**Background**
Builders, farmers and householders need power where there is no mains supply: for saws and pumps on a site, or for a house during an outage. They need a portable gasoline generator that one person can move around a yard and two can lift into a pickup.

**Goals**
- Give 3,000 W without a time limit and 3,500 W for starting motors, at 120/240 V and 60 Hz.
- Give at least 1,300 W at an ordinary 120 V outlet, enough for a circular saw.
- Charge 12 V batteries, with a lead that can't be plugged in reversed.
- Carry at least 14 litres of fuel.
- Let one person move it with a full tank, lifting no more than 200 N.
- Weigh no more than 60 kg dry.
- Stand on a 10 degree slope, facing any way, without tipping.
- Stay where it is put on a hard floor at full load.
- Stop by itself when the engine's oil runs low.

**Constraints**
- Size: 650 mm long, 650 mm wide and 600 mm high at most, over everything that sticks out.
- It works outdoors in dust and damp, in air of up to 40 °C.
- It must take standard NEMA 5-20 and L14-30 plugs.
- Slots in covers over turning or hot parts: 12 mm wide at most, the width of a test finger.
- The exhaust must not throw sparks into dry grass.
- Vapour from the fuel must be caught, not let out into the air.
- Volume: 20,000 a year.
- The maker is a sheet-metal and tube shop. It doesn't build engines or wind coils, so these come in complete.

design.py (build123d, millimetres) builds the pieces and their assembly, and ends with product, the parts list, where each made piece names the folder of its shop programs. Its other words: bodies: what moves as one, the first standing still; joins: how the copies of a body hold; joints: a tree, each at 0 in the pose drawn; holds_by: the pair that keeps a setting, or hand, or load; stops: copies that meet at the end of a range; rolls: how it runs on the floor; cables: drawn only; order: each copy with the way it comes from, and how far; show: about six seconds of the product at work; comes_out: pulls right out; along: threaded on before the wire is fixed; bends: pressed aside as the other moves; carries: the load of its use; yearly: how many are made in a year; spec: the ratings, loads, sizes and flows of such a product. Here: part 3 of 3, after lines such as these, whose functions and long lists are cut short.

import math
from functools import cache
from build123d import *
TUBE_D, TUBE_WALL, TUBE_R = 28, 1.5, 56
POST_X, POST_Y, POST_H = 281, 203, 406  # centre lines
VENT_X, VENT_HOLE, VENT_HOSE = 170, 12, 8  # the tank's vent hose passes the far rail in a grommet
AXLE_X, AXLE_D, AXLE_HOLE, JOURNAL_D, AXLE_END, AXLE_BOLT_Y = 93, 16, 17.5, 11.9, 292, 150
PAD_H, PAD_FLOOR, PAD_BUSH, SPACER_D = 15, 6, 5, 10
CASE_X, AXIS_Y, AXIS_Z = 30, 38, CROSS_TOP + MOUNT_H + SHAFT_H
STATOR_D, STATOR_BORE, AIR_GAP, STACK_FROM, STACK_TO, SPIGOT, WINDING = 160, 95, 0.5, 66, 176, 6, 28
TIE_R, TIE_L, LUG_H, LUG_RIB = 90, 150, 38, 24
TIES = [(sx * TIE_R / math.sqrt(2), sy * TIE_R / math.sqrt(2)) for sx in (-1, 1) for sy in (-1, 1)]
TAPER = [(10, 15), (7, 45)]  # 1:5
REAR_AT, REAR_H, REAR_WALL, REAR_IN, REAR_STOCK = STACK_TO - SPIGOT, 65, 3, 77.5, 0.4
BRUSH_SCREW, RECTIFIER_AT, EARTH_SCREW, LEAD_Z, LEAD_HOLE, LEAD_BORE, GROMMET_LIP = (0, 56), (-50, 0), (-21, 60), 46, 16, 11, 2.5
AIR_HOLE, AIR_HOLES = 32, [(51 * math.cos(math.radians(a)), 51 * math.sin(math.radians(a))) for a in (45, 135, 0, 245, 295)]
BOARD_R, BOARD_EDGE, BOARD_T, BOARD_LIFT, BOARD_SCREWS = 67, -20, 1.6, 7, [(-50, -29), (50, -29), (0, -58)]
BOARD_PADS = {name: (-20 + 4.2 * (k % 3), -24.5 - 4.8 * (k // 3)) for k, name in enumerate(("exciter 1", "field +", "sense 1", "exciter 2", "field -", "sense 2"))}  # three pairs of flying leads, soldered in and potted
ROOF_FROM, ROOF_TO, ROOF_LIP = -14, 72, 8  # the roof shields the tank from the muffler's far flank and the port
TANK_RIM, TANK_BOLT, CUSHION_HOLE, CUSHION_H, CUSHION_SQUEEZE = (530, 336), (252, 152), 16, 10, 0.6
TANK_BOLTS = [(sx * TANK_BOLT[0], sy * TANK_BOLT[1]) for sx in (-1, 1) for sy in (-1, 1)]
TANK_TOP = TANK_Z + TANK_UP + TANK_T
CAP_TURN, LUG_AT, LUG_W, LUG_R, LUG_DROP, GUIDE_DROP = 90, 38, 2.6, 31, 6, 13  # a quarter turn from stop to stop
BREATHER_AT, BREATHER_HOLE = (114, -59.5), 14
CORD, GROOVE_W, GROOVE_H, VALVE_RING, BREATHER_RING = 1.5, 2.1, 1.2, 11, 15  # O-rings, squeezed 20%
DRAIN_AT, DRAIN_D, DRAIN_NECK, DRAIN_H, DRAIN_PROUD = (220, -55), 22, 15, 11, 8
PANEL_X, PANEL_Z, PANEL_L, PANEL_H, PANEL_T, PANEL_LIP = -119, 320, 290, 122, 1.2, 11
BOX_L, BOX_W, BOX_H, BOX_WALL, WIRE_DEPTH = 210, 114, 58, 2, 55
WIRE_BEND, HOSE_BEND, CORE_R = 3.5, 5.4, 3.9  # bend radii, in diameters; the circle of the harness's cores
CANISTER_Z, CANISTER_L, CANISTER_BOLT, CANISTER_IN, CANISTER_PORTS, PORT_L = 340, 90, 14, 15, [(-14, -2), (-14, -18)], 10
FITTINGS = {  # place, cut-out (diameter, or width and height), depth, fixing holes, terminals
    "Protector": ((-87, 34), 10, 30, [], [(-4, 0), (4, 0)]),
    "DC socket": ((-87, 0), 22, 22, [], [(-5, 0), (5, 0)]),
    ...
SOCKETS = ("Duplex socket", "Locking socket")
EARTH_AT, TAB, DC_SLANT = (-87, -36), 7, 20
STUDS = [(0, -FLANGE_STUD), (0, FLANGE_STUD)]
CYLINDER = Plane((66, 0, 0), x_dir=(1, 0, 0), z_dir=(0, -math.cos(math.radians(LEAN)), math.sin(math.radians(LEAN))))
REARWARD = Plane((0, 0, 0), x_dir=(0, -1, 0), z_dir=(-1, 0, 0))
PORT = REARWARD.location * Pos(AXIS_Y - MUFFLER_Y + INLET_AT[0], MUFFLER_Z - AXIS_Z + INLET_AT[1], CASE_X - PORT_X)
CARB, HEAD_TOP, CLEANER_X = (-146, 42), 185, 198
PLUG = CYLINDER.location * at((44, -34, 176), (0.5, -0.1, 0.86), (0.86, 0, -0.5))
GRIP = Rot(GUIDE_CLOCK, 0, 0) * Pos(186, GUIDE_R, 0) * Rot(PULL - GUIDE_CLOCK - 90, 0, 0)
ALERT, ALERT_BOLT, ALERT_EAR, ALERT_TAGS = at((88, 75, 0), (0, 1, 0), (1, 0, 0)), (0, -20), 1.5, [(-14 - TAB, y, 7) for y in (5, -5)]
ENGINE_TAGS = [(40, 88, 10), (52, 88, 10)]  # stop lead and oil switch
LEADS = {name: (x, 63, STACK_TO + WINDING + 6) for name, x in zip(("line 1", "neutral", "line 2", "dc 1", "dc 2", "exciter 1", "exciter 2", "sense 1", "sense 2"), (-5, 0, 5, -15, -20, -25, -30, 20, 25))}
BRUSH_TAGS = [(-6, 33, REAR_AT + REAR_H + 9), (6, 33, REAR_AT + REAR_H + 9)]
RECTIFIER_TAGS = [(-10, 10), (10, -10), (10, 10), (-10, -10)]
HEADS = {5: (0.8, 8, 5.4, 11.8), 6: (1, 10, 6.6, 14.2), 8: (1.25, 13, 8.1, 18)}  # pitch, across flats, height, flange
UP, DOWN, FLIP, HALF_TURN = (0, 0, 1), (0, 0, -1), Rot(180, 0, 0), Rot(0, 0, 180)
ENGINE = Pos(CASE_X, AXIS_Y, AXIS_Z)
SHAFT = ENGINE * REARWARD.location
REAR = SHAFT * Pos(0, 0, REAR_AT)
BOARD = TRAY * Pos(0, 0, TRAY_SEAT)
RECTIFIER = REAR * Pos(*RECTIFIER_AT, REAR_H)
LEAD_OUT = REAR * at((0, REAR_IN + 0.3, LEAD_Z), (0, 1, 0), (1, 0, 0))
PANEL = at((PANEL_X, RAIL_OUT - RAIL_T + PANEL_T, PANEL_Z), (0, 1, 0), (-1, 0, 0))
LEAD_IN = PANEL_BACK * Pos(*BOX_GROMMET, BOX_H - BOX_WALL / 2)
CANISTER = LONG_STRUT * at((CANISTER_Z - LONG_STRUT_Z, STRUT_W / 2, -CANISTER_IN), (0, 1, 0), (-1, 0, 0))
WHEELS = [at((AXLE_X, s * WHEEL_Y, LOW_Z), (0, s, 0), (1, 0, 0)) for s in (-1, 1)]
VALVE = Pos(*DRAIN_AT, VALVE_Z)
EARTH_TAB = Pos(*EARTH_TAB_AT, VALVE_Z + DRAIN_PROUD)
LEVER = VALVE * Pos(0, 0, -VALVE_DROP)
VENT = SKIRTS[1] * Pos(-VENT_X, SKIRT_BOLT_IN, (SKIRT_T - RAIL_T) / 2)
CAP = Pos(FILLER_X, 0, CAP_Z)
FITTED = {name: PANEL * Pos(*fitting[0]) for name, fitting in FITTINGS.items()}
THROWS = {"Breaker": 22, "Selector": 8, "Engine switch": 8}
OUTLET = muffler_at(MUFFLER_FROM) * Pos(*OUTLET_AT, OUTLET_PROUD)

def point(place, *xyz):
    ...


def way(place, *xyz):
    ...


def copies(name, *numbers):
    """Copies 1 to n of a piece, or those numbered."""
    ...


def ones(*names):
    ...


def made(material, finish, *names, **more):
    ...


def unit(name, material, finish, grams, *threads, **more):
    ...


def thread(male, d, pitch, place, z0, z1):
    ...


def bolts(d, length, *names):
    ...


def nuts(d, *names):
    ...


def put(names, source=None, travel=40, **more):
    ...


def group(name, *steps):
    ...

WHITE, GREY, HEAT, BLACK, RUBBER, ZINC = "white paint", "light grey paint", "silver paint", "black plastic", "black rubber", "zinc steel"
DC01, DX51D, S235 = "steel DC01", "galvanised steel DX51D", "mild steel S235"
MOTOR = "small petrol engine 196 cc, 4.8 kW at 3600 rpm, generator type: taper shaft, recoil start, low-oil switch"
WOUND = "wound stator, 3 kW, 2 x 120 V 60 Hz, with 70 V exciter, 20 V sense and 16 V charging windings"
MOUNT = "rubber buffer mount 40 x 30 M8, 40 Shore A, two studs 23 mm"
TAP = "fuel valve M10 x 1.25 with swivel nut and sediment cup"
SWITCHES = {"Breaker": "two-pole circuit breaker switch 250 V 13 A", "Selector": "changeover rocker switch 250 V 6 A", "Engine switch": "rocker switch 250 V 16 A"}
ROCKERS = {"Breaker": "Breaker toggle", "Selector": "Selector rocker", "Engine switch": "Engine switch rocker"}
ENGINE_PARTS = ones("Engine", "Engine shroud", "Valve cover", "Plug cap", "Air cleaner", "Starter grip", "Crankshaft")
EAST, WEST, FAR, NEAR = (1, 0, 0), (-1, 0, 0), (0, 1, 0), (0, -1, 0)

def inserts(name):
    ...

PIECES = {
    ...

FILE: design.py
    **made(DC01, HEAT, "Muffler shell", "Baffle", "Outlet end", "Inlet end"),
    **made(S235, HEAT, "Outlet pipe", "Exhaust pipe", "Exhaust flange", "Muffler stay", "Guard strap"),
    **made(DC01, WHITE, "Muffler guard"),
    **made(S235, GREY, "Rim disc", "Hub"),
    **made("steel C45", ZINC, "Axle"),
    **made("stainless spring steel 301", "stainless steel", "Cap latch", flexible=True),
    **made("aluminium A380", "aluminium", "Rear bracket"),

    **made("rubber NR", "dark grey rubber", "Tyre", "Foot pad", "Tank cushion"),
    **made("rubber NBR", RUBBER, "Gauge gasket"),
    **made("foam", RUBBER, "Cap seal"),  # closed-cell nitrile, which bears petrol
    **made("PA6-GF30", BLACK, "Fan"),
    **made("PA6", BLACK, "Filler cap", "Strainer"),
    **made("ABS V0", "light grey plastic", "Panel case"),
    **made("PBT-GF30", BLACK, "Regulator case"),
    **made("FR4", "green", "Regulator board"),
    **bolts(5, 10, "Cover bolt", "Earth bolt"), **bolts(5, 16, "Brush bolt"), **bolts(5, 20, "Rectifier bolt"),
    **bolts(6, 10, "Guard bolt", "Curved panel bolt", "Panel bolt"), **bolts(6, 12, "Foot bolt", "Rim bolt", "Canister bolt", "Oil alert bolt"), **bolts(6, 16, "Pad bolt"),
    **bolts(6, 20, "Tank bolt", "Earth stud"), **bolts(6, TIE_L, "Tie bolt"), **bolts(8, 16, "Axle bolt"), **bolts(8, 205, "Rotor bolt"),
    **nuts(6, "Pad nut", "Rim nut", "Earth nut"), **nuts(8, "Lower mount nut", "Upper mount nut", "Exhaust nut"),
    **dict.fromkeys(["Tank nut", "Strut nut", "Curved panel nut", "Guard nut"], {"bought": "CLINCH M6"}),
    "Board screw": {"bought": "ISO7045 M4x20"}, "Fitting screw": {"bought": "ISO7045 M4x8"},  # with a patch of thread locker, as have the gauge screws
    "Band screw": {"bought": "ISO7045 M4x12"}, "Socket screw": {"bought": "ISO7045 M4x10"}, **dict.fromkeys(["Meter nut", "Band nut", "Socket nut"], {"bought": "ISO10511 M4"}),
    **{name: unit("ball bearing 6202-2RS, 15 x 35 x 11, rubber seals on both sides, greased for life", "bearing steel 100Cr6", "steel", grams) for name, grams in (("Bearing inner ring", 12), ("Bearing outer ring", 33))},
    "Cap nut": {"bought": "DIN1587 M6", "finish": "blackened steel"}, "Gauge screw": {"bought": "ISO7045 M5x12"}, "Sealing washer": {"bought": "NYLON M5"},
    **{name: {"bought": f"ORING {bore}x{CORD}", "material": "rubber NBR"} for name, bore in (("Valve seal", VALVE_RING), ("Breather seal", BREATHER_RING))},
    "Case screw": {"bought": "TAPPING 3.5x13"}, "Latch screw": {"bought": "TAPPING 4.2x13"}, "Arrester screw": {"bought": "TAPPING 2.9x6.5"},
    "Wheel washer": {"bought": "ISO7089 M12"}, "Rotor washer": {"bought": "ISO7089 M8"},
    "Tank washer": unit("penny washer M6 x 25, zinc plated", "mild steel", ZINC, 5),
    **{name: unit(f"round spacer M6 x {h}, bore 6.4, outside {SPACER_D}, zinc-plated steel", "mild steel", ZINC, 0.4 * h) for name, h in (("Tank bush", CUSHION_H), ("Pad bush", PAD_BUSH))},
    "Earth tab": unit("weld tab 6.3 x 0.8, angled", "mild steel", ZINC, 1),
    "Cable tie": unit("nylon cable tie 2.5 wide, closed round an 11 mm bundle", "PA6", BLACK, 0.2),  # it grips the harness behind a grommet and takes its pull
    "Split pin": unit("opened split pin ISO1234 3.2 x 20, in 12 mm pin, zinc-plated steel", "mild steel", ZINC, 1.4, set=True),
    "Fan circlip": unit("shaft circlip DIN 471 28 x 1.5, groove 26.6 x 1.6", "spring steel", "blackened spring steel", 2.7, flexible=True),
    "Wheel bush": unit("flanged plain bush 12 x 14 x 12, flange 20, plastic", "acetal", BLACK, 1),
    "Lead grommet": unit("rubber grommet for a 16 mm hole, 16 x 11, 3 mm panel", "rubber", RUBBER, 2.5, flexible=True),
    "Case grommet": unit("rubber grommet for a 16 mm hole, 16 x 11, 2 mm panel", "rubber", RUBBER, 2.5, flexible=True),
    "Vent grommet": unit("rubber grommet for a 12 mm hole, 12 x 8, 3.5 mm panel", "rubber", RUBBER, 1.5, flexible=True),
    **dict.fromkeys(["Mount foot", "Mount head"], unit(MOUNT, ZINC, ZINC, 28, thread(True, 8, 1.25, Pos(), 0, -23))),
    "Mount rubber": unit(MOUNT, "rubber, 40 shore a", "black", 37, flexible=True),  # soft, so that the set rocks well under the firing frequency
    "Engine": unit(MOTOR, "cast aluminium", "aluminium", 11000, *[thread(True, 8, 1.25, PORT * Pos(*p), 0, 17) for p in STUDS],
                   *[thread(False, 6, 1, REARWARD.location * Pos(*p), STACK_FROM - 28, STACK_FROM + SPIGOT) for p in TIES], thread(False, 6, 1, ALERT * Pos(*ALERT_BOLT), 0, -14)),
    # the engine's choke and governor levers aren't drawn
    "Engine shroud": unit(MOTOR, "pressed steel", GREY, 1900),
    "Valve cover": unit(MOTOR, "pressed steel", ZINC, 200),
    "Plug cap": unit(MOTOR, "rubber", RUBBER, 40),
    "Air cleaner": unit(MOTOR, "PP", "grey plastic", 500),
    "Starter grip": unit(MOTOR, "PP", BLACK, 30),
    "Crankshaft": unit(MOTOR, "forged steel", "steel", 180, thread(False, 8, 1.25, Pos(), 20, TAPER[1][1])),
    "Rotor": unit("wound two-pole rotor with slip rings and starting magnets, 60 ohm field, 3 kW, taper 1:5", "steel", "steel", 5200),
    "Stator": unit(WOUND, "steel", "steel", 8500),
    **dict.fromkeys(["Front winding", "Rear winding"], unit(WOUND, "copper", "copper", 1000)),
    "Brush set": unit("carbon brush set with springs and holder, for two slip rings", "PBT-GF30", BLACK, 20),
    "Rectifier": unit("bridge rectifier 25 A 200 V", "epoxy plastic", BLACK, 20),
    "Regulator resin": unit("polyurethane potting resin, poured", "polyurethane resin", BLACK, 50),
    "Oil alert unit": unit("oil alert unit for small engines, thyristor latch, earthed by its ear", "epoxy plastic", BLACK, 25),
    "Spark arrester": unit("spark arrester for a 25 mm bore, stainless gauze of 0.5 mm mesh", "stainless steel 304", "stainless steel", 8),
    "Strainer gauze": unit("nylon filter gauze, 0.25 mm mesh, as a thimble", "PA6", "white plastic", 1),
    "Exhaust gasket": unit("graphite exhaust gasket, 22 mm port", "graphite", "dark grey", 4),  # 2 thick as sold, drawn as its nuts crush it to 1.5
    "Fuel gauge": unit("float fuel level gauge", "PA6", BLACK, 40),
    "Breather valve": unit("snap-in tank breather valve with roll-over shut-off", "acetal", "light grey plastic", 8),
    "Fuel valve": unit(TAP, "zinc", "zinc", 90, thread(True, 10, 1.25, Pos(), 0, DRAIN_H - 1)),
    "Valve lever": unit(TAP, "zinc", BLACK, 12),
    "Fuel hose": unit("fuel hose 9 x 4.5", "rubber NBR", RUBBER, 11, tube=9),
    "Hose clip": unit("spring hose clip 9 mm", "spring steel", ZINC, 1, flexible=True),
    "Canister": unit("carbon canister, 0.2 litre", "PA6", BLACK, 200, *[thread(False, 6, 1, Pos(s * CANISTER_BOLT, 0), 0, 13) for s in (-1, 1)]),
    "Protector": unit("push-to-reset thermal fuse 8 A", "PA6", BLACK, 15),
    "DC socket": unit("polarised panel socket 12 V DC 10 A, V slots", "PA6", BLACK, 10),
    "Duplex socket": unit("GFCI duplex socket NEMA 5-20R, 125 V 20 A", "PA6", BLACK, 110),
    "Locking socket": unit("locking socket NEMA L14-30R, 125/250 V 30 A", "PA6", BLACK, 110),
    "Voltmeter": unit("panel voltmeter 300 V AC", "PC", "white plastic", 40, *[thread(True, 4, 0.7, Pos(*p), 0, -9) for p in FITTINGS["Voltmeter"][3]]),
    "Oil lamp": unit("snap-in LED oil warning lamp 10 mm, with resistor and blocking diode for a magneto", "PC", "red plastic", 4),
    **{name: unit(kind, "PA6", BLACK, 90 if name == "Breaker" else 10, *inserts(name)) for name, kind in SWITCHES.items()},
    **{ROCKERS[name]: unit(kind, "PA6", "red plastic", 3) for name, kind in SWITCHES.items()},
}

TUBES = ones("Near frame tube", "Far frame tube")
JOINS = [
    # MIG seams of the frame
    [*TUBES, "weld"], *[[part, tube, "weld"] for part in copies("End rail", 2) + ones("Engine cross member", "Foot cross member") for tube in TUBES],
    *[[rail, tube, "weld"] for rail, tube in zip(copies("Side rail", 2), TUBES)],
    *[[f"Tank bracket-{k + 1}", rail, "weld"] for k in range(4) for rail in (f"Side rail-{k % 2 + 1}", f"End rail-{k // 2 + 1}")],
    *[[strut, part, "weld"] for strut in ones("Long panel strut", "Panel strut") for part in ("Side rail-2", TUBES[1])],
    # MIG seams of the muffler and the hubs; the baffle is spot welded
    *[[part, "Muffler shell-1", "weld"] for part in ones("Baffle", "Outlet end", "Inlet end", "Muffler stay") + copies("Guard strap", 2)],
    *[[*ones(a, b), "weld"] for a, b in (("Outlet pipe", "Outlet end"), ("Exhaust pipe", "Inlet end"), ("Exhaust pipe", "Baffle"), ("Exhaust pipe", "Exhaust flange"))],
    ["Hub-1", "Rim disc-1", "weld"], ["Hub-2", "Rim disc-3", "weld"],
    # resistance welds of the tank
    *[[*ones(a, b), "weld"] for a, b in (("Tank top", "Tank bottom"), ("Filler neck", "Tank top"), ("Gauge ring", "Tank top"), ("Earth tab", "Tank bottom"))],
    [*ones("Drain boss", "Tank bottom"), "braze"],
    # clinch nuts and wheel bushes; a bush is also shut in by its flange
    *[[f"{nut}-{k + 1}", f"{sheet}-{k // each + 1}", "press"] for nut, sheet, count, each in (
        ("Tank nut", "Tank bracket", 4, 1), ("Curved panel nut", "Curved panel", 8, 4), ("Guard nut", "Guard strap", 6, 3), ("Wheel bush", "Hub", 4, 2)) for k in range(count)],
    *[[nut, strut, "press"] for strut, pair in zip(ones("Long panel strut", "Panel strut"), ((1, 2), (3, 4))) for nut in copies("Strut nut", *pair)],
    [*ones("Crankshaft", "Rotor"), "press"],  # a taper, drawn tight by the rotor bolt
    [*ones("Fan", "Rotor"), "press"],  # a push fit: two flats drive it, a shoulder and the circlip hold it
    [*ones("Bearing inner ring", "Rotor"), "press"], [*ones("Stator cover", "Stator"), "clamp"],
    *[[name, "Control panel-1", "snap"] for name in ones("Protector", "DC socket", "Selector", "Engine switch", "Oil lamp")],
    *[[pin, "Axle-1", "stake"] for pin in copies("Split pin", 2)],  # its legs are spread with pliers
    ["Breather valve-1", "Tank top-1", "snap"], ["Strainer-1", "Tank top-1", "rests"], [*ones("Strainer", "Strainer gauze"), "overmould"],
    *[["Regulator resin-1", part, "glue"] for part in ones("Regulator board", "Regulator case")],  # potted
    *[[clip, "Fuel hose-1", "clamp"] for clip in ones("Fuel valve", "Engine") + copies("Hose clip", 2)],
]


def wheel_parts(k):
    pair, four = (2 * k - 1, 2 * k), range(4 * k - 3, 4 * k + 1)
    return [f"Hub-{k}", f"Tyre-{k}", *copies("Rim disc", *pair), *copies("Wheel bush", *pair), *copies("Rim bolt", *four), *copies("Rim nut", *four)]


def wheel_kit(k, out, back):
    hub, tyre, outer, inner, outer_bush, inner_bush, *screws = wheel_parts(k)
    return [
        group(f"wheel {k}", put(outer), put(hub, out), put(tyre, back, 60), put(inner, back, 60), put(screws[:4], out), put(screws[4:], back), put(outer_bush, out), put(inner_bush, back)),
        put(f"@wheel {k}", out, 80), put(f"Wheel washer-{k}", out), put(f"Split pin-{k}", UP, 30)]


def foot_kit(k):
    return [
        group(f"foot {k}", put(f"Foot-{k}"), put(f"Foot pad-{k}", DOWN), put(f"Pad bush-{k}", DOWN), put(f"Pad bolt-{k}", DOWN), put(f"Pad nut-{k}", UP, 100)),
        put(f"@foot {k}", DOWN, 60), put(copies("Foot bolt", 2 * k - 1, 2 * k), DOWN, 100), put(copies("Cap nut", 2 * k - 1, 2 * k), UP)]


def clinched(name, k, nuts, **way_in):
    """A sheet takes its nuts under the press before it is welded in."""
    return [group(f"{name.lower()} {k}", put(f"{name}-{k}"), *[put(nut, side, 20) for nut, side in nuts]), put(f"@{name.lower()} {k}", **way_in)]


ORDER = [
    put(TUBES[0]), put(ones("Engine cross member", "Foot cross member"), FAR), put(TUBES[1], FAR),
    put("End rail-1", WEST), put("End rail-2", EAST), put("Side rail-1", NEAR), put("Side rail-2", FAR),
    *[step for k, (x, y) in enumerate(TANK_BOLTS, 1) for step in clinched("Tank bracket", k, [(f"Tank nut-{k}", DOWN)], path=[[-x / 4, -y / 3, 0], [0, 0, 150]])],
    *clinched("Long panel strut", 1, [(copies("Strut nut", 1, 2), NEAR)], path=[[0, -40, 0], [0, 0, 420]]),
    *clinched("Panel strut", 1, [(copies("Strut nut", 3, 4), NEAR)], path=[[10, -10, 0], [0, 0, -30], [0, 80, 0]]),
    put("Axle-1", NEAR, 560), put(copies("Axle bolt", 2), UP), *foot_kit(1), *foot_kit(2),
    *[put([f"Mount {part}-{k}" for part in ("foot", "rubber", "head")], UP) for k in range(1, 5)], put(copies("Lower mount nut", 4), DOWN),
    group("set", put(ENGINE_PARTS), put("Oil alert unit-1", FAR), put("Oil alert bolt-1", FAR),
          group("rotor", put("Rotor-1"), put("Fan-1", EAST), put("Fan circlip-1", EAST), put(ones("Bearing inner ring", "Bearing outer ring"), WEST)), put("@rotor", WEST, 80),
          put(ones("Stator", "Front winding", "Rear winding"), WEST, 210), put("Stator cover-1", WEST, 170), put(copies("Band screw", 2), FAR), put(copies("Band nut", 2), NEAR),
          put("Rear bracket-1", WEST, 80), put(copies("Tie bolt", 4), WEST, 160),
          put("Rotor washer-1", WEST, 60), put("Rotor bolt-1", WEST, 250), put("Lead grommet-1", UP), put("Cable tie-1", in_place="tied"),
          put("Brush set-1", path=[[0, 0, 9], [-80, 0, 0]]), put(ones("Brush bolt", "Earth bolt"), WEST, 60), put("Rectifier-1", WEST, 60), put("Rectifier bolt-1", WEST, 60),
          group("regulator", put("Regulator case-1"), put("Regulator board-1", WEST), put("Regulator resin-1", in_place="poured")), put("@regulator", WEST, 60), put(copies("Board screw", 3), WEST, 60)),
    put("@set", path=[[0, 0, 26], [-310, 0, 0], [0, 0, -8], [-300, 0, 0]]),  # through the open end, over the mounts' studs
    group("muffler", put("Muffler shell-1"),
          group("outlet", put("Outlet end-1"), put("Outlet pipe-1", WEST, 80)), put("@outlet", WEST, 80),
          group("inlet", put("Inlet end-1"), put("Exhaust pipe-1", EAST, 140), put("Exhaust flange-1", EAST), put("Baffle-1", WEST)), put("@inlet", EAST, 160),
          put("Muffler stay-1", (0, 1, -1)),
          *[step for k in (1, 2) for step in clinched("Guard strap", k, [(f"Guard nut-{3 * k - 2}", FAR), (copies("Guard nut", 3 * k - 1, 3 * k), DOWN)], source=(0, -1, 1), travel=120)],
          put("Spark arrester-1", WEST, 70), put("Arrester screw-1", FAR, 60)),
    put("Exhaust gasket-1", WEST), put("@muffler", WEST, 360), put(copies("Exhaust nut", 2), path=[[-11.5, 0, 0], [0, -120, 0]]),
    put("Upper mount nut-1", path=[[0, 0, 14], [0, -200, 0]]), put("Upper mount nut-2", path=[[0, 0, 14], [0, 150, 0]]),
    put(copies("Upper mount nut", 3, 4), path=[[0, 0, 18], [-150, 0, 0]]),
    put("Muffler guard-1", path=[[0, 0, ROOF_LIP + 1], [0, -200, 0]]), put(copies("Guard bolt", 1, 4), NEAR), put(copies("Guard bolt", 2, 3, 5, 6), path=[[0, 0, 12], [0, -140, 0]]),
    put("End cover-1", WEST, 80), put(copies("Cover bolt", 2), WEST, 80),
    group("tank", put("Tank top-1"), put("Filler neck-1", UP), put("Gauge ring-1", DOWN, 70),
          group("sump", put("Tank bottom-1"), put("Drain boss-1", DOWN), put("Earth tab-1", DOWN)), put("@sump", DOWN),
          put(copies("Tank cushion", 4), UP), put(copies("Tank bush", 4), UP), put(copies("Tank cushion", 5, 6, 7, 8), DOWN),
          put("Gauge gasket-1", UP), put("Fuel gauge-1", UP, 100), put(copies("Sealing washer", 2), UP), put(copies("Gauge screw", 2), UP),
          group("breather", put("Breather valve-1"), put("Breather seal-1", DOWN)), put("@breather", UP),
          group("valve", put(ones("Fuel valve", "Valve lever")), put("Valve seal-1", UP)), put("@valve", DOWN)),
    put("@tank", UP, 220), put(copies("Tank washer", 4), UP, 100), put(copies("Tank bolt", 4), UP, 100),
    group("hose", put("Fuel hose-1"), put(copies("Hose clip", 2), FAR)), put("@hose", NEAR, 150),
    group("strainer", put("Strainer gauze-1"), put("Strainer-1", DOWN, 80)), put("@strainer", UP, 90),
    group("cap", put("Filler cap-1"), put("Cap seal-1", DOWN), put("Cap latch-1", DOWN), put("Latch screw-1", DOWN)),
    put("@cap", UP, turn={"at": point(CAP), "axis": UP, "angle": CAP_TURN}),
    *[step for k, side in ((1, NEAR), (2, FAR)) for four in [range(4 * k - 3, 4 * k + 1)] for step in (
        group(f"curved panel {k}", put(f"Curved panel-{k}"), put(copies("Curved panel nut", *four), UP, 20)), put(f"@curved panel {k}", side, 90),
        put(copies("Curved panel bolt", *four), path=[[0, 0, -52], [0, 60 * side[1], 0]]))],
    put("Vent grommet-1", path=[[0, 0, -45], [0, 60, 0]]), put("Canister-1", path=[[3, 0, 0], [0, 70, 0]]), put(copies("Canister bolt", 2), WEST),
    group("panel", put("Control panel-1"), put(ones("Protector", "DC socket", "Voltmeter", "Oil lamp"), FAR, 50), put(copies("Meter nut", 2), NEAR),
          *[put(ones(name, rocker), NEAR if name == "Breaker" else FAR) for name, rocker in ROCKERS.items()],
          put(ones(*SOCKETS), NEAR), put(copies("Fitting screw", 4) + copies("Socket screw", 4), FAR), put(copies("Socket nut", 4), NEAR),
          put("Earth stud-1", NEAR), put("Earth nut-1", FAR), put("Earth nut-2", FAR),
          group("case", put("Panel case-1"), put("Case grommet-1", NEAR), put("Cable tie-2", in_place="tied")), put("@case", NEAR, 60), put(copies("Case screw", 4), FAR)),
    put("@panel", FAR, 80), put(copies("Panel bolt", 4), FAR),
    *wheel_kit(1, NEAR, FAR), *wheel_kit(2, FAR, NEAR),
]


def cord(d, finish, *points, bend=HOSE_BEND, end="frame"):
    """A cable or hose that runs straight from corner to corner, and round each on its bend radius."""
    corners, r = [Vector(*p) for p in points], bend * d
    ways = [(b - a).normalized() for a, b in zip(corners, corners[1:])]
    run = [("frame", corners[0], ways[0])]
    for corner, a, b in zip(corners[1:], ways, ways[1:]):
        turn, inward = math.radians(a.get_angle(b)), (b - a * a.dot(b)).normalized()
        centre, steps = corner - a * r * math.tan(turn / 2) + inward * r, math.ceil(turn / 0.6)
        for t in [turn * k / steps for k in range(steps + 1)]:
            run.append(("frame", centre + (a * math.sin(t) - inward * math.cos(t)) * r, a * math.cos(t) + inward * math.sin(t)))
    run.append((end, corners[-1], ways[-1]))
    return {"d": d, "finish": finish, "through": [[body, [round(v, 3) for v in p], [round(v, 4) for v in w]] for body, p, w in run]}


def wire(colour, *points):
    return cord(3.2 if colour in ("brown", "blue", "white", "green") else 2.4, f"{colour} plastic", *points, bend=WIRE_BEND)


def tag(name, k, back=WIRE_DEPTH):
    """A fitting's terminal, and the corner behind it. The deep breaker takes flag terminals, which lead off sideways."""
    ends = [point(FITTED[name], *FITTINGS[name][4][k], -z) for z in (FITTINGS[name][2] + TAB, back)]
    return ends[:1] if name == "Breaker" else ends


def lead(name):
    return point(SHAFT, *LEADS[name])


def window(k, over):
    """Corners under and over an air hole of the rear bracket."""
    return [point(REAR, *AIR_HOLES[k], z) for z in (LEAD_Z - 2, REAR_H + over)]


def core(k):
    """Core k of the harness: eight lie round the ninth."""
    return (Rot(0, 0, 45 * k) * Pos(CORE_R if k < 8 else 0, 0)).position


def into_case(k, outside=12):
    return [point(LEAD_IN, core(k).X, core(k).Y, z) for z in (outside, -19)]


def harness(k, inside=10):
    """Up through the alternator's grommet, and in one bend across to the case."""
    return [point(LEAD_OUT, -core(k).Y, -core(k).X, -inside), *into_case(k, LEAD_IN.position.Y - AXIS_Y - core(k).Y)]


def vapour(k):
    """A port of the canister."""
    return point(CANISTER, *CANISTER_PORTS[k], CANISTER_L + PORT_L)


OVER_BRIDGE, OVER_BOARD = 26, 38  # where the wires run under the end cover
BRIDGE = [[point(RECTIFIER, *p, z) for z in (8 + TAB, OVER_BRIDGE)] for p in RECTIFIER_TAGS]
PADS = {name: [point(BOARD, *p, BOARD_T), point(REAR, *p, REAR_H + OVER_BOARD)] for name, p in BOARD_PADS.items()}
EARTH = [point(PANEL, *EARTH_AT, z) for z in (-PANEL_T - HEADS[6][2], -WIRE_DEPTH)]
CABLES = [  # ring, spade and flag terminals and the clips of the small hoses aren't drawn
    # 120/240 V, 12.5 A a line: both lines pass the breaker, the neutral floats
    wire("brown", lead("line 1"), *harness(0), *tag("Breaker", 0)), wire("blue", lead("line 2"), *harness(4), *tag("Breaker", 1)),
    wire("white", lead("neutral"), *harness(2), *tag("Duplex socket", 1)[::-1]),
    *[wire(colour, *tag(*a), *tag(*b)[::-1]) for colour, a, b in (
        ("brown", ("Breaker", 2), ("Duplex socket", 0)), ("brown", ("Duplex socket", 0), ("Locking socket", 0)), ("blue", ("Breaker", 3), ("Locking socket", 1)),
        ("white", ("Locking socket", 2), ("Duplex socket", 1)), ("brown", ("Locking socket", 0), ("Voltmeter", 0)), ("red", ("Voltmeter", 1), ("Selector", 1)),
        ("blue", ("Locking socket", 1), ("Selector", 0)), ("white", ("Locking socket", 2), ("Selector", 2)), ("green", ("Duplex socket", 2), ("Locking socket", 3)),
        ("green", ("Locking socket", 3), ("Engine switch", 0)), ("black", ("Engine switch", 1), ("Oil lamp", 0)), ("red", ("Protector", 1), ("DC socket", 0)))],
    # earth: the alternator and the tank stand on rubber, and each has its own lead to the stud
    wire("green", point(REAR, *EARTH_SCREW, REAR_H + HEADS[5][2]), *window(1, HEADS[5][2])[::-1], *harness(6, 16), *EARTH[::-1]),
    wire("green", *[point(EARTH_TAB, 0, 0, -TAB - z) for z in (2, 15)], *into_case(8), *EARTH[::-1]), wire("green", *EARTH, *tag("Duplex socket", 2)[::-1]),

    # 12 V through the rectifier and the protector
    *[wire("grey", lead(name), *window(1, OVER_BRIDGE), *BRIDGE[k][::-1]) for k, name in enumerate(("dc 1", "dc 2"))],

    *[wire(colour, *BRIDGE[k], *window(1, OVER_BRIDGE)[::-1], *harness(c, 16), *tag(*end)[::-1]) for colour, k, c, end in (("red", 2, 1, ("Protector", 0)), ("black", 3, 3, ("DC socket", 1)))],
    # regulator and field; the exciter's leads pass inside a post of the cover
    # the regulator's flying leads: two end in spades at the brushes, four meet the stator's in an in-line plug beside the brush holder, which isn't drawn
    *[wire("yellow", lead(name), *window(1, OVER_BOARD), point(REAR, -13, 8, REAR_H + OVER_BOARD), *PADS[name][::-1]) for name in ("exciter 1", "exciter 2")],
    *[wire("yellow", lead(name), *window(0, OVER_BOARD), *PADS[name][::-1]) for name in ("sense 1", "sense 2")],
    *[wire(colour, *PADS[name], point(REAR, *p[:2], REAR_H + OVER_BOARD), point(SHAFT, *p)) for colour, name, p in zip(("red", "black"), ("field +", "field -"), BRUSH_TAGS)],
    # low oil: the float switch fires the alert unit, which earths the magneto's stop lead; the lamp lies across the unit
    *[wire("black", point(ENGINE, *p), *[point(ENGINE * ALERT, x - back, y, z) for back in (TAB, 0)]) for p, (x, y, z) in zip(ENGINE_TAGS, ALERT_TAGS)],
    # the engine's stop lead and oil lamp lead, both fed by its magneto; its plug lead, breather and starter rope
    *[wire("black", point(ENGINE, *p), point(ENGINE, 10, 98, 40), *into_case(k, 16), *tag(name, 1, back)[::-1])
      for p, k, name, back in zip(ENGINE_TAGS, (5, 7), ("Engine switch", "Oil lamp"), (36, 40))],
    cord(7, RUBBER, point(ENGINE * PLUG, 0, 24, 40), point(ENGINE, 138, -180, 92), point(ENGINE, 136, -120, 92), point(ENGINE, 136, -93, 81)),
    cord(10, RUBBER, point(ENGINE * CYLINDER.location, 28, 2, HEAD_TOP + 18), point(ENGINE, 140, -200, 88), point(ENGINE, 180, -191, 72), point(ENGINE, CLEANER_X, -190, 58)),
    cord(4, "white", point(ENGINE * GRIP, 0, 0, -20), point(ENGINE * GRIP, 0, 0, 10), end="grip"),
    # the tank breathes through the canister, which the air cleaner purges
    cord(VENT_HOSE, RUBBER, vapour(0), *[[*point(VENT)[:2], z] for z in (vapour(0)[2], TANK_TOP + 8)], *[[x, BREATHER_AT[1], TANK_TOP + 8] for x in (192, BREATHER_AT[0] + 16)]),
    cord(VENT_HOSE, RUBBER, vapour(1), [146, *vapour(1)[1:]], [259, 166, 396], [259, -116, 388], point(ENGINE, CLEANER_X + 22, -160, 73)),
]

product = {
    "name": "Portable petrol generator, 3 kW",
    "yearly": 20000,
    "pieces": PIECES,
    "bodies": {"frame": TUBES, "rotor": ones("Crankshaft", "Rotor", "Fan", "Fan circlip", "Bearing inner ring", "Rotor washer", "Rotor bolt"), "near wheel": wheel_parts(1), "far wheel": wheel_parts(2),
               "lever": ["Valve lever-1"], "grip": ["Starter grip-1"], "cap": ones("Filler cap", "Cap seal", "Cap latch", "Latch screw"), **{rocker.lower(): ones(rocker) for rocker in ROCKERS.values()}},
    "joins": JOINS,
    "joints": [
        {"name": "crank", "type": "hinge", "on": "frame", "moves": "rotor", "at": point(SHAFT), "axis": WEST},
        *[{"name": name, "type": "hinge", "on": "frame", "moves": name, "at": point(place), "axis": FAR} for name, place in zip(("near wheel", "far wheel"), WHEELS)],
        # the grip stays on its rope, which turns the crank through pawls and is rewound by a spring in the engine
        {"name": "starter", "type": "slide", "on": "frame", "moves": "grip", "at": point(ENGINE * GRIP), "axis": way(ENGINE * GRIP), "range": [0, 1000], "comes_out": True, "holds_by": ones("Engine shroud", "Starter grip")},
        # shut, the latch sits in its detent and the lugs stand at their stops; a quarter turn to the left, at the other stops, the cap lifts off
        {"name": "cap", "type": "hinge", "on": "frame", "moves": "cap", "at": point(CAP), "axis": UP, "range": [0, CAP_TURN], "holds_by": ones("Cap seal", "Filler neck")},
        {"name": "fuel valve", "type": "hinge", "on": "frame", "moves": "lever", "at": point(LEVER), "axis": EAST, "range": [0, 90], "holds_by": ones("Fuel valve", "Valve lever")},
        *[{"name": name.lower(), "type": "hinge", "on": "frame", "moves": rocker.lower(), "at": point(FITTED[name]), "axis": EAST, "range": [0, 2 * THROWS[name]], "holds_by": ones(name, rocker)}
          for name, rocker in ROCKERS.items()]],
    "stops": [{"joint": "cap", "at": angle, "between": ones("Filler cap", "Filler neck")} for angle in (0, CAP_TURN)],
    "bends": [ones("Cap latch", "Filler neck")],
    "rolls": {"along": EAST, "wheels": [["near wheel", "Tyre-1"], ["far wheel", "Tyre-2"]]},  # in use the foot end is lifted by its top bar
    "spec": {
        "size": [2 * POST_X + TUBE_D, 2 * AXLE_END, None], "grams": 53000, "volts": 240, "watts": 3000,  # given out, not taken
        "hot": {"Muffler shell-1": 350, "Exhaust pipe-1": 500},
        "flows": [{"of": "petrol", "bar": 0.02, "in": point(VALVE, 0, 0, 4), "out": point(LEVER, 0, -22, 0), "open": {"fuel valve": 90}, "shut": {"fuel valve": 0}, "bore": 4},
                  {"of": "exhaust gas", "bar": 0.05, "in": point(ENGINE * PORT, 0, 0, 12), "out": point(OUTLET, 0, 0, -20), "bore": 18}],
        "loads": [{"joint": "crank", "newton_metres": 12.7}]},
    "carries": [{"on": ["Tank bottom-1"], "newtons": 110}],  # a full tank
    "cables": CABLES,
    "order": ORDER,
    "show": [{"move": {"fuel valve": 90, "engine switch": 16}, "seconds": 0.7}, {"move": {"starter": 600, "crank": 720}, "seconds": 0.9}, {"move": {"starter": 0, "crank": 1800}, "seconds": 0.9, "steady": True},
             {"move": {"breaker": 44, "crank": 3960}, "seconds": 1.5, "steady": True}, {"move": {"breaker": 0, "engine switch": 0, "fuel valve": 0}, "seconds": 0.6}, {"move": {"roll": 200}, "seconds": 1.4}],
}
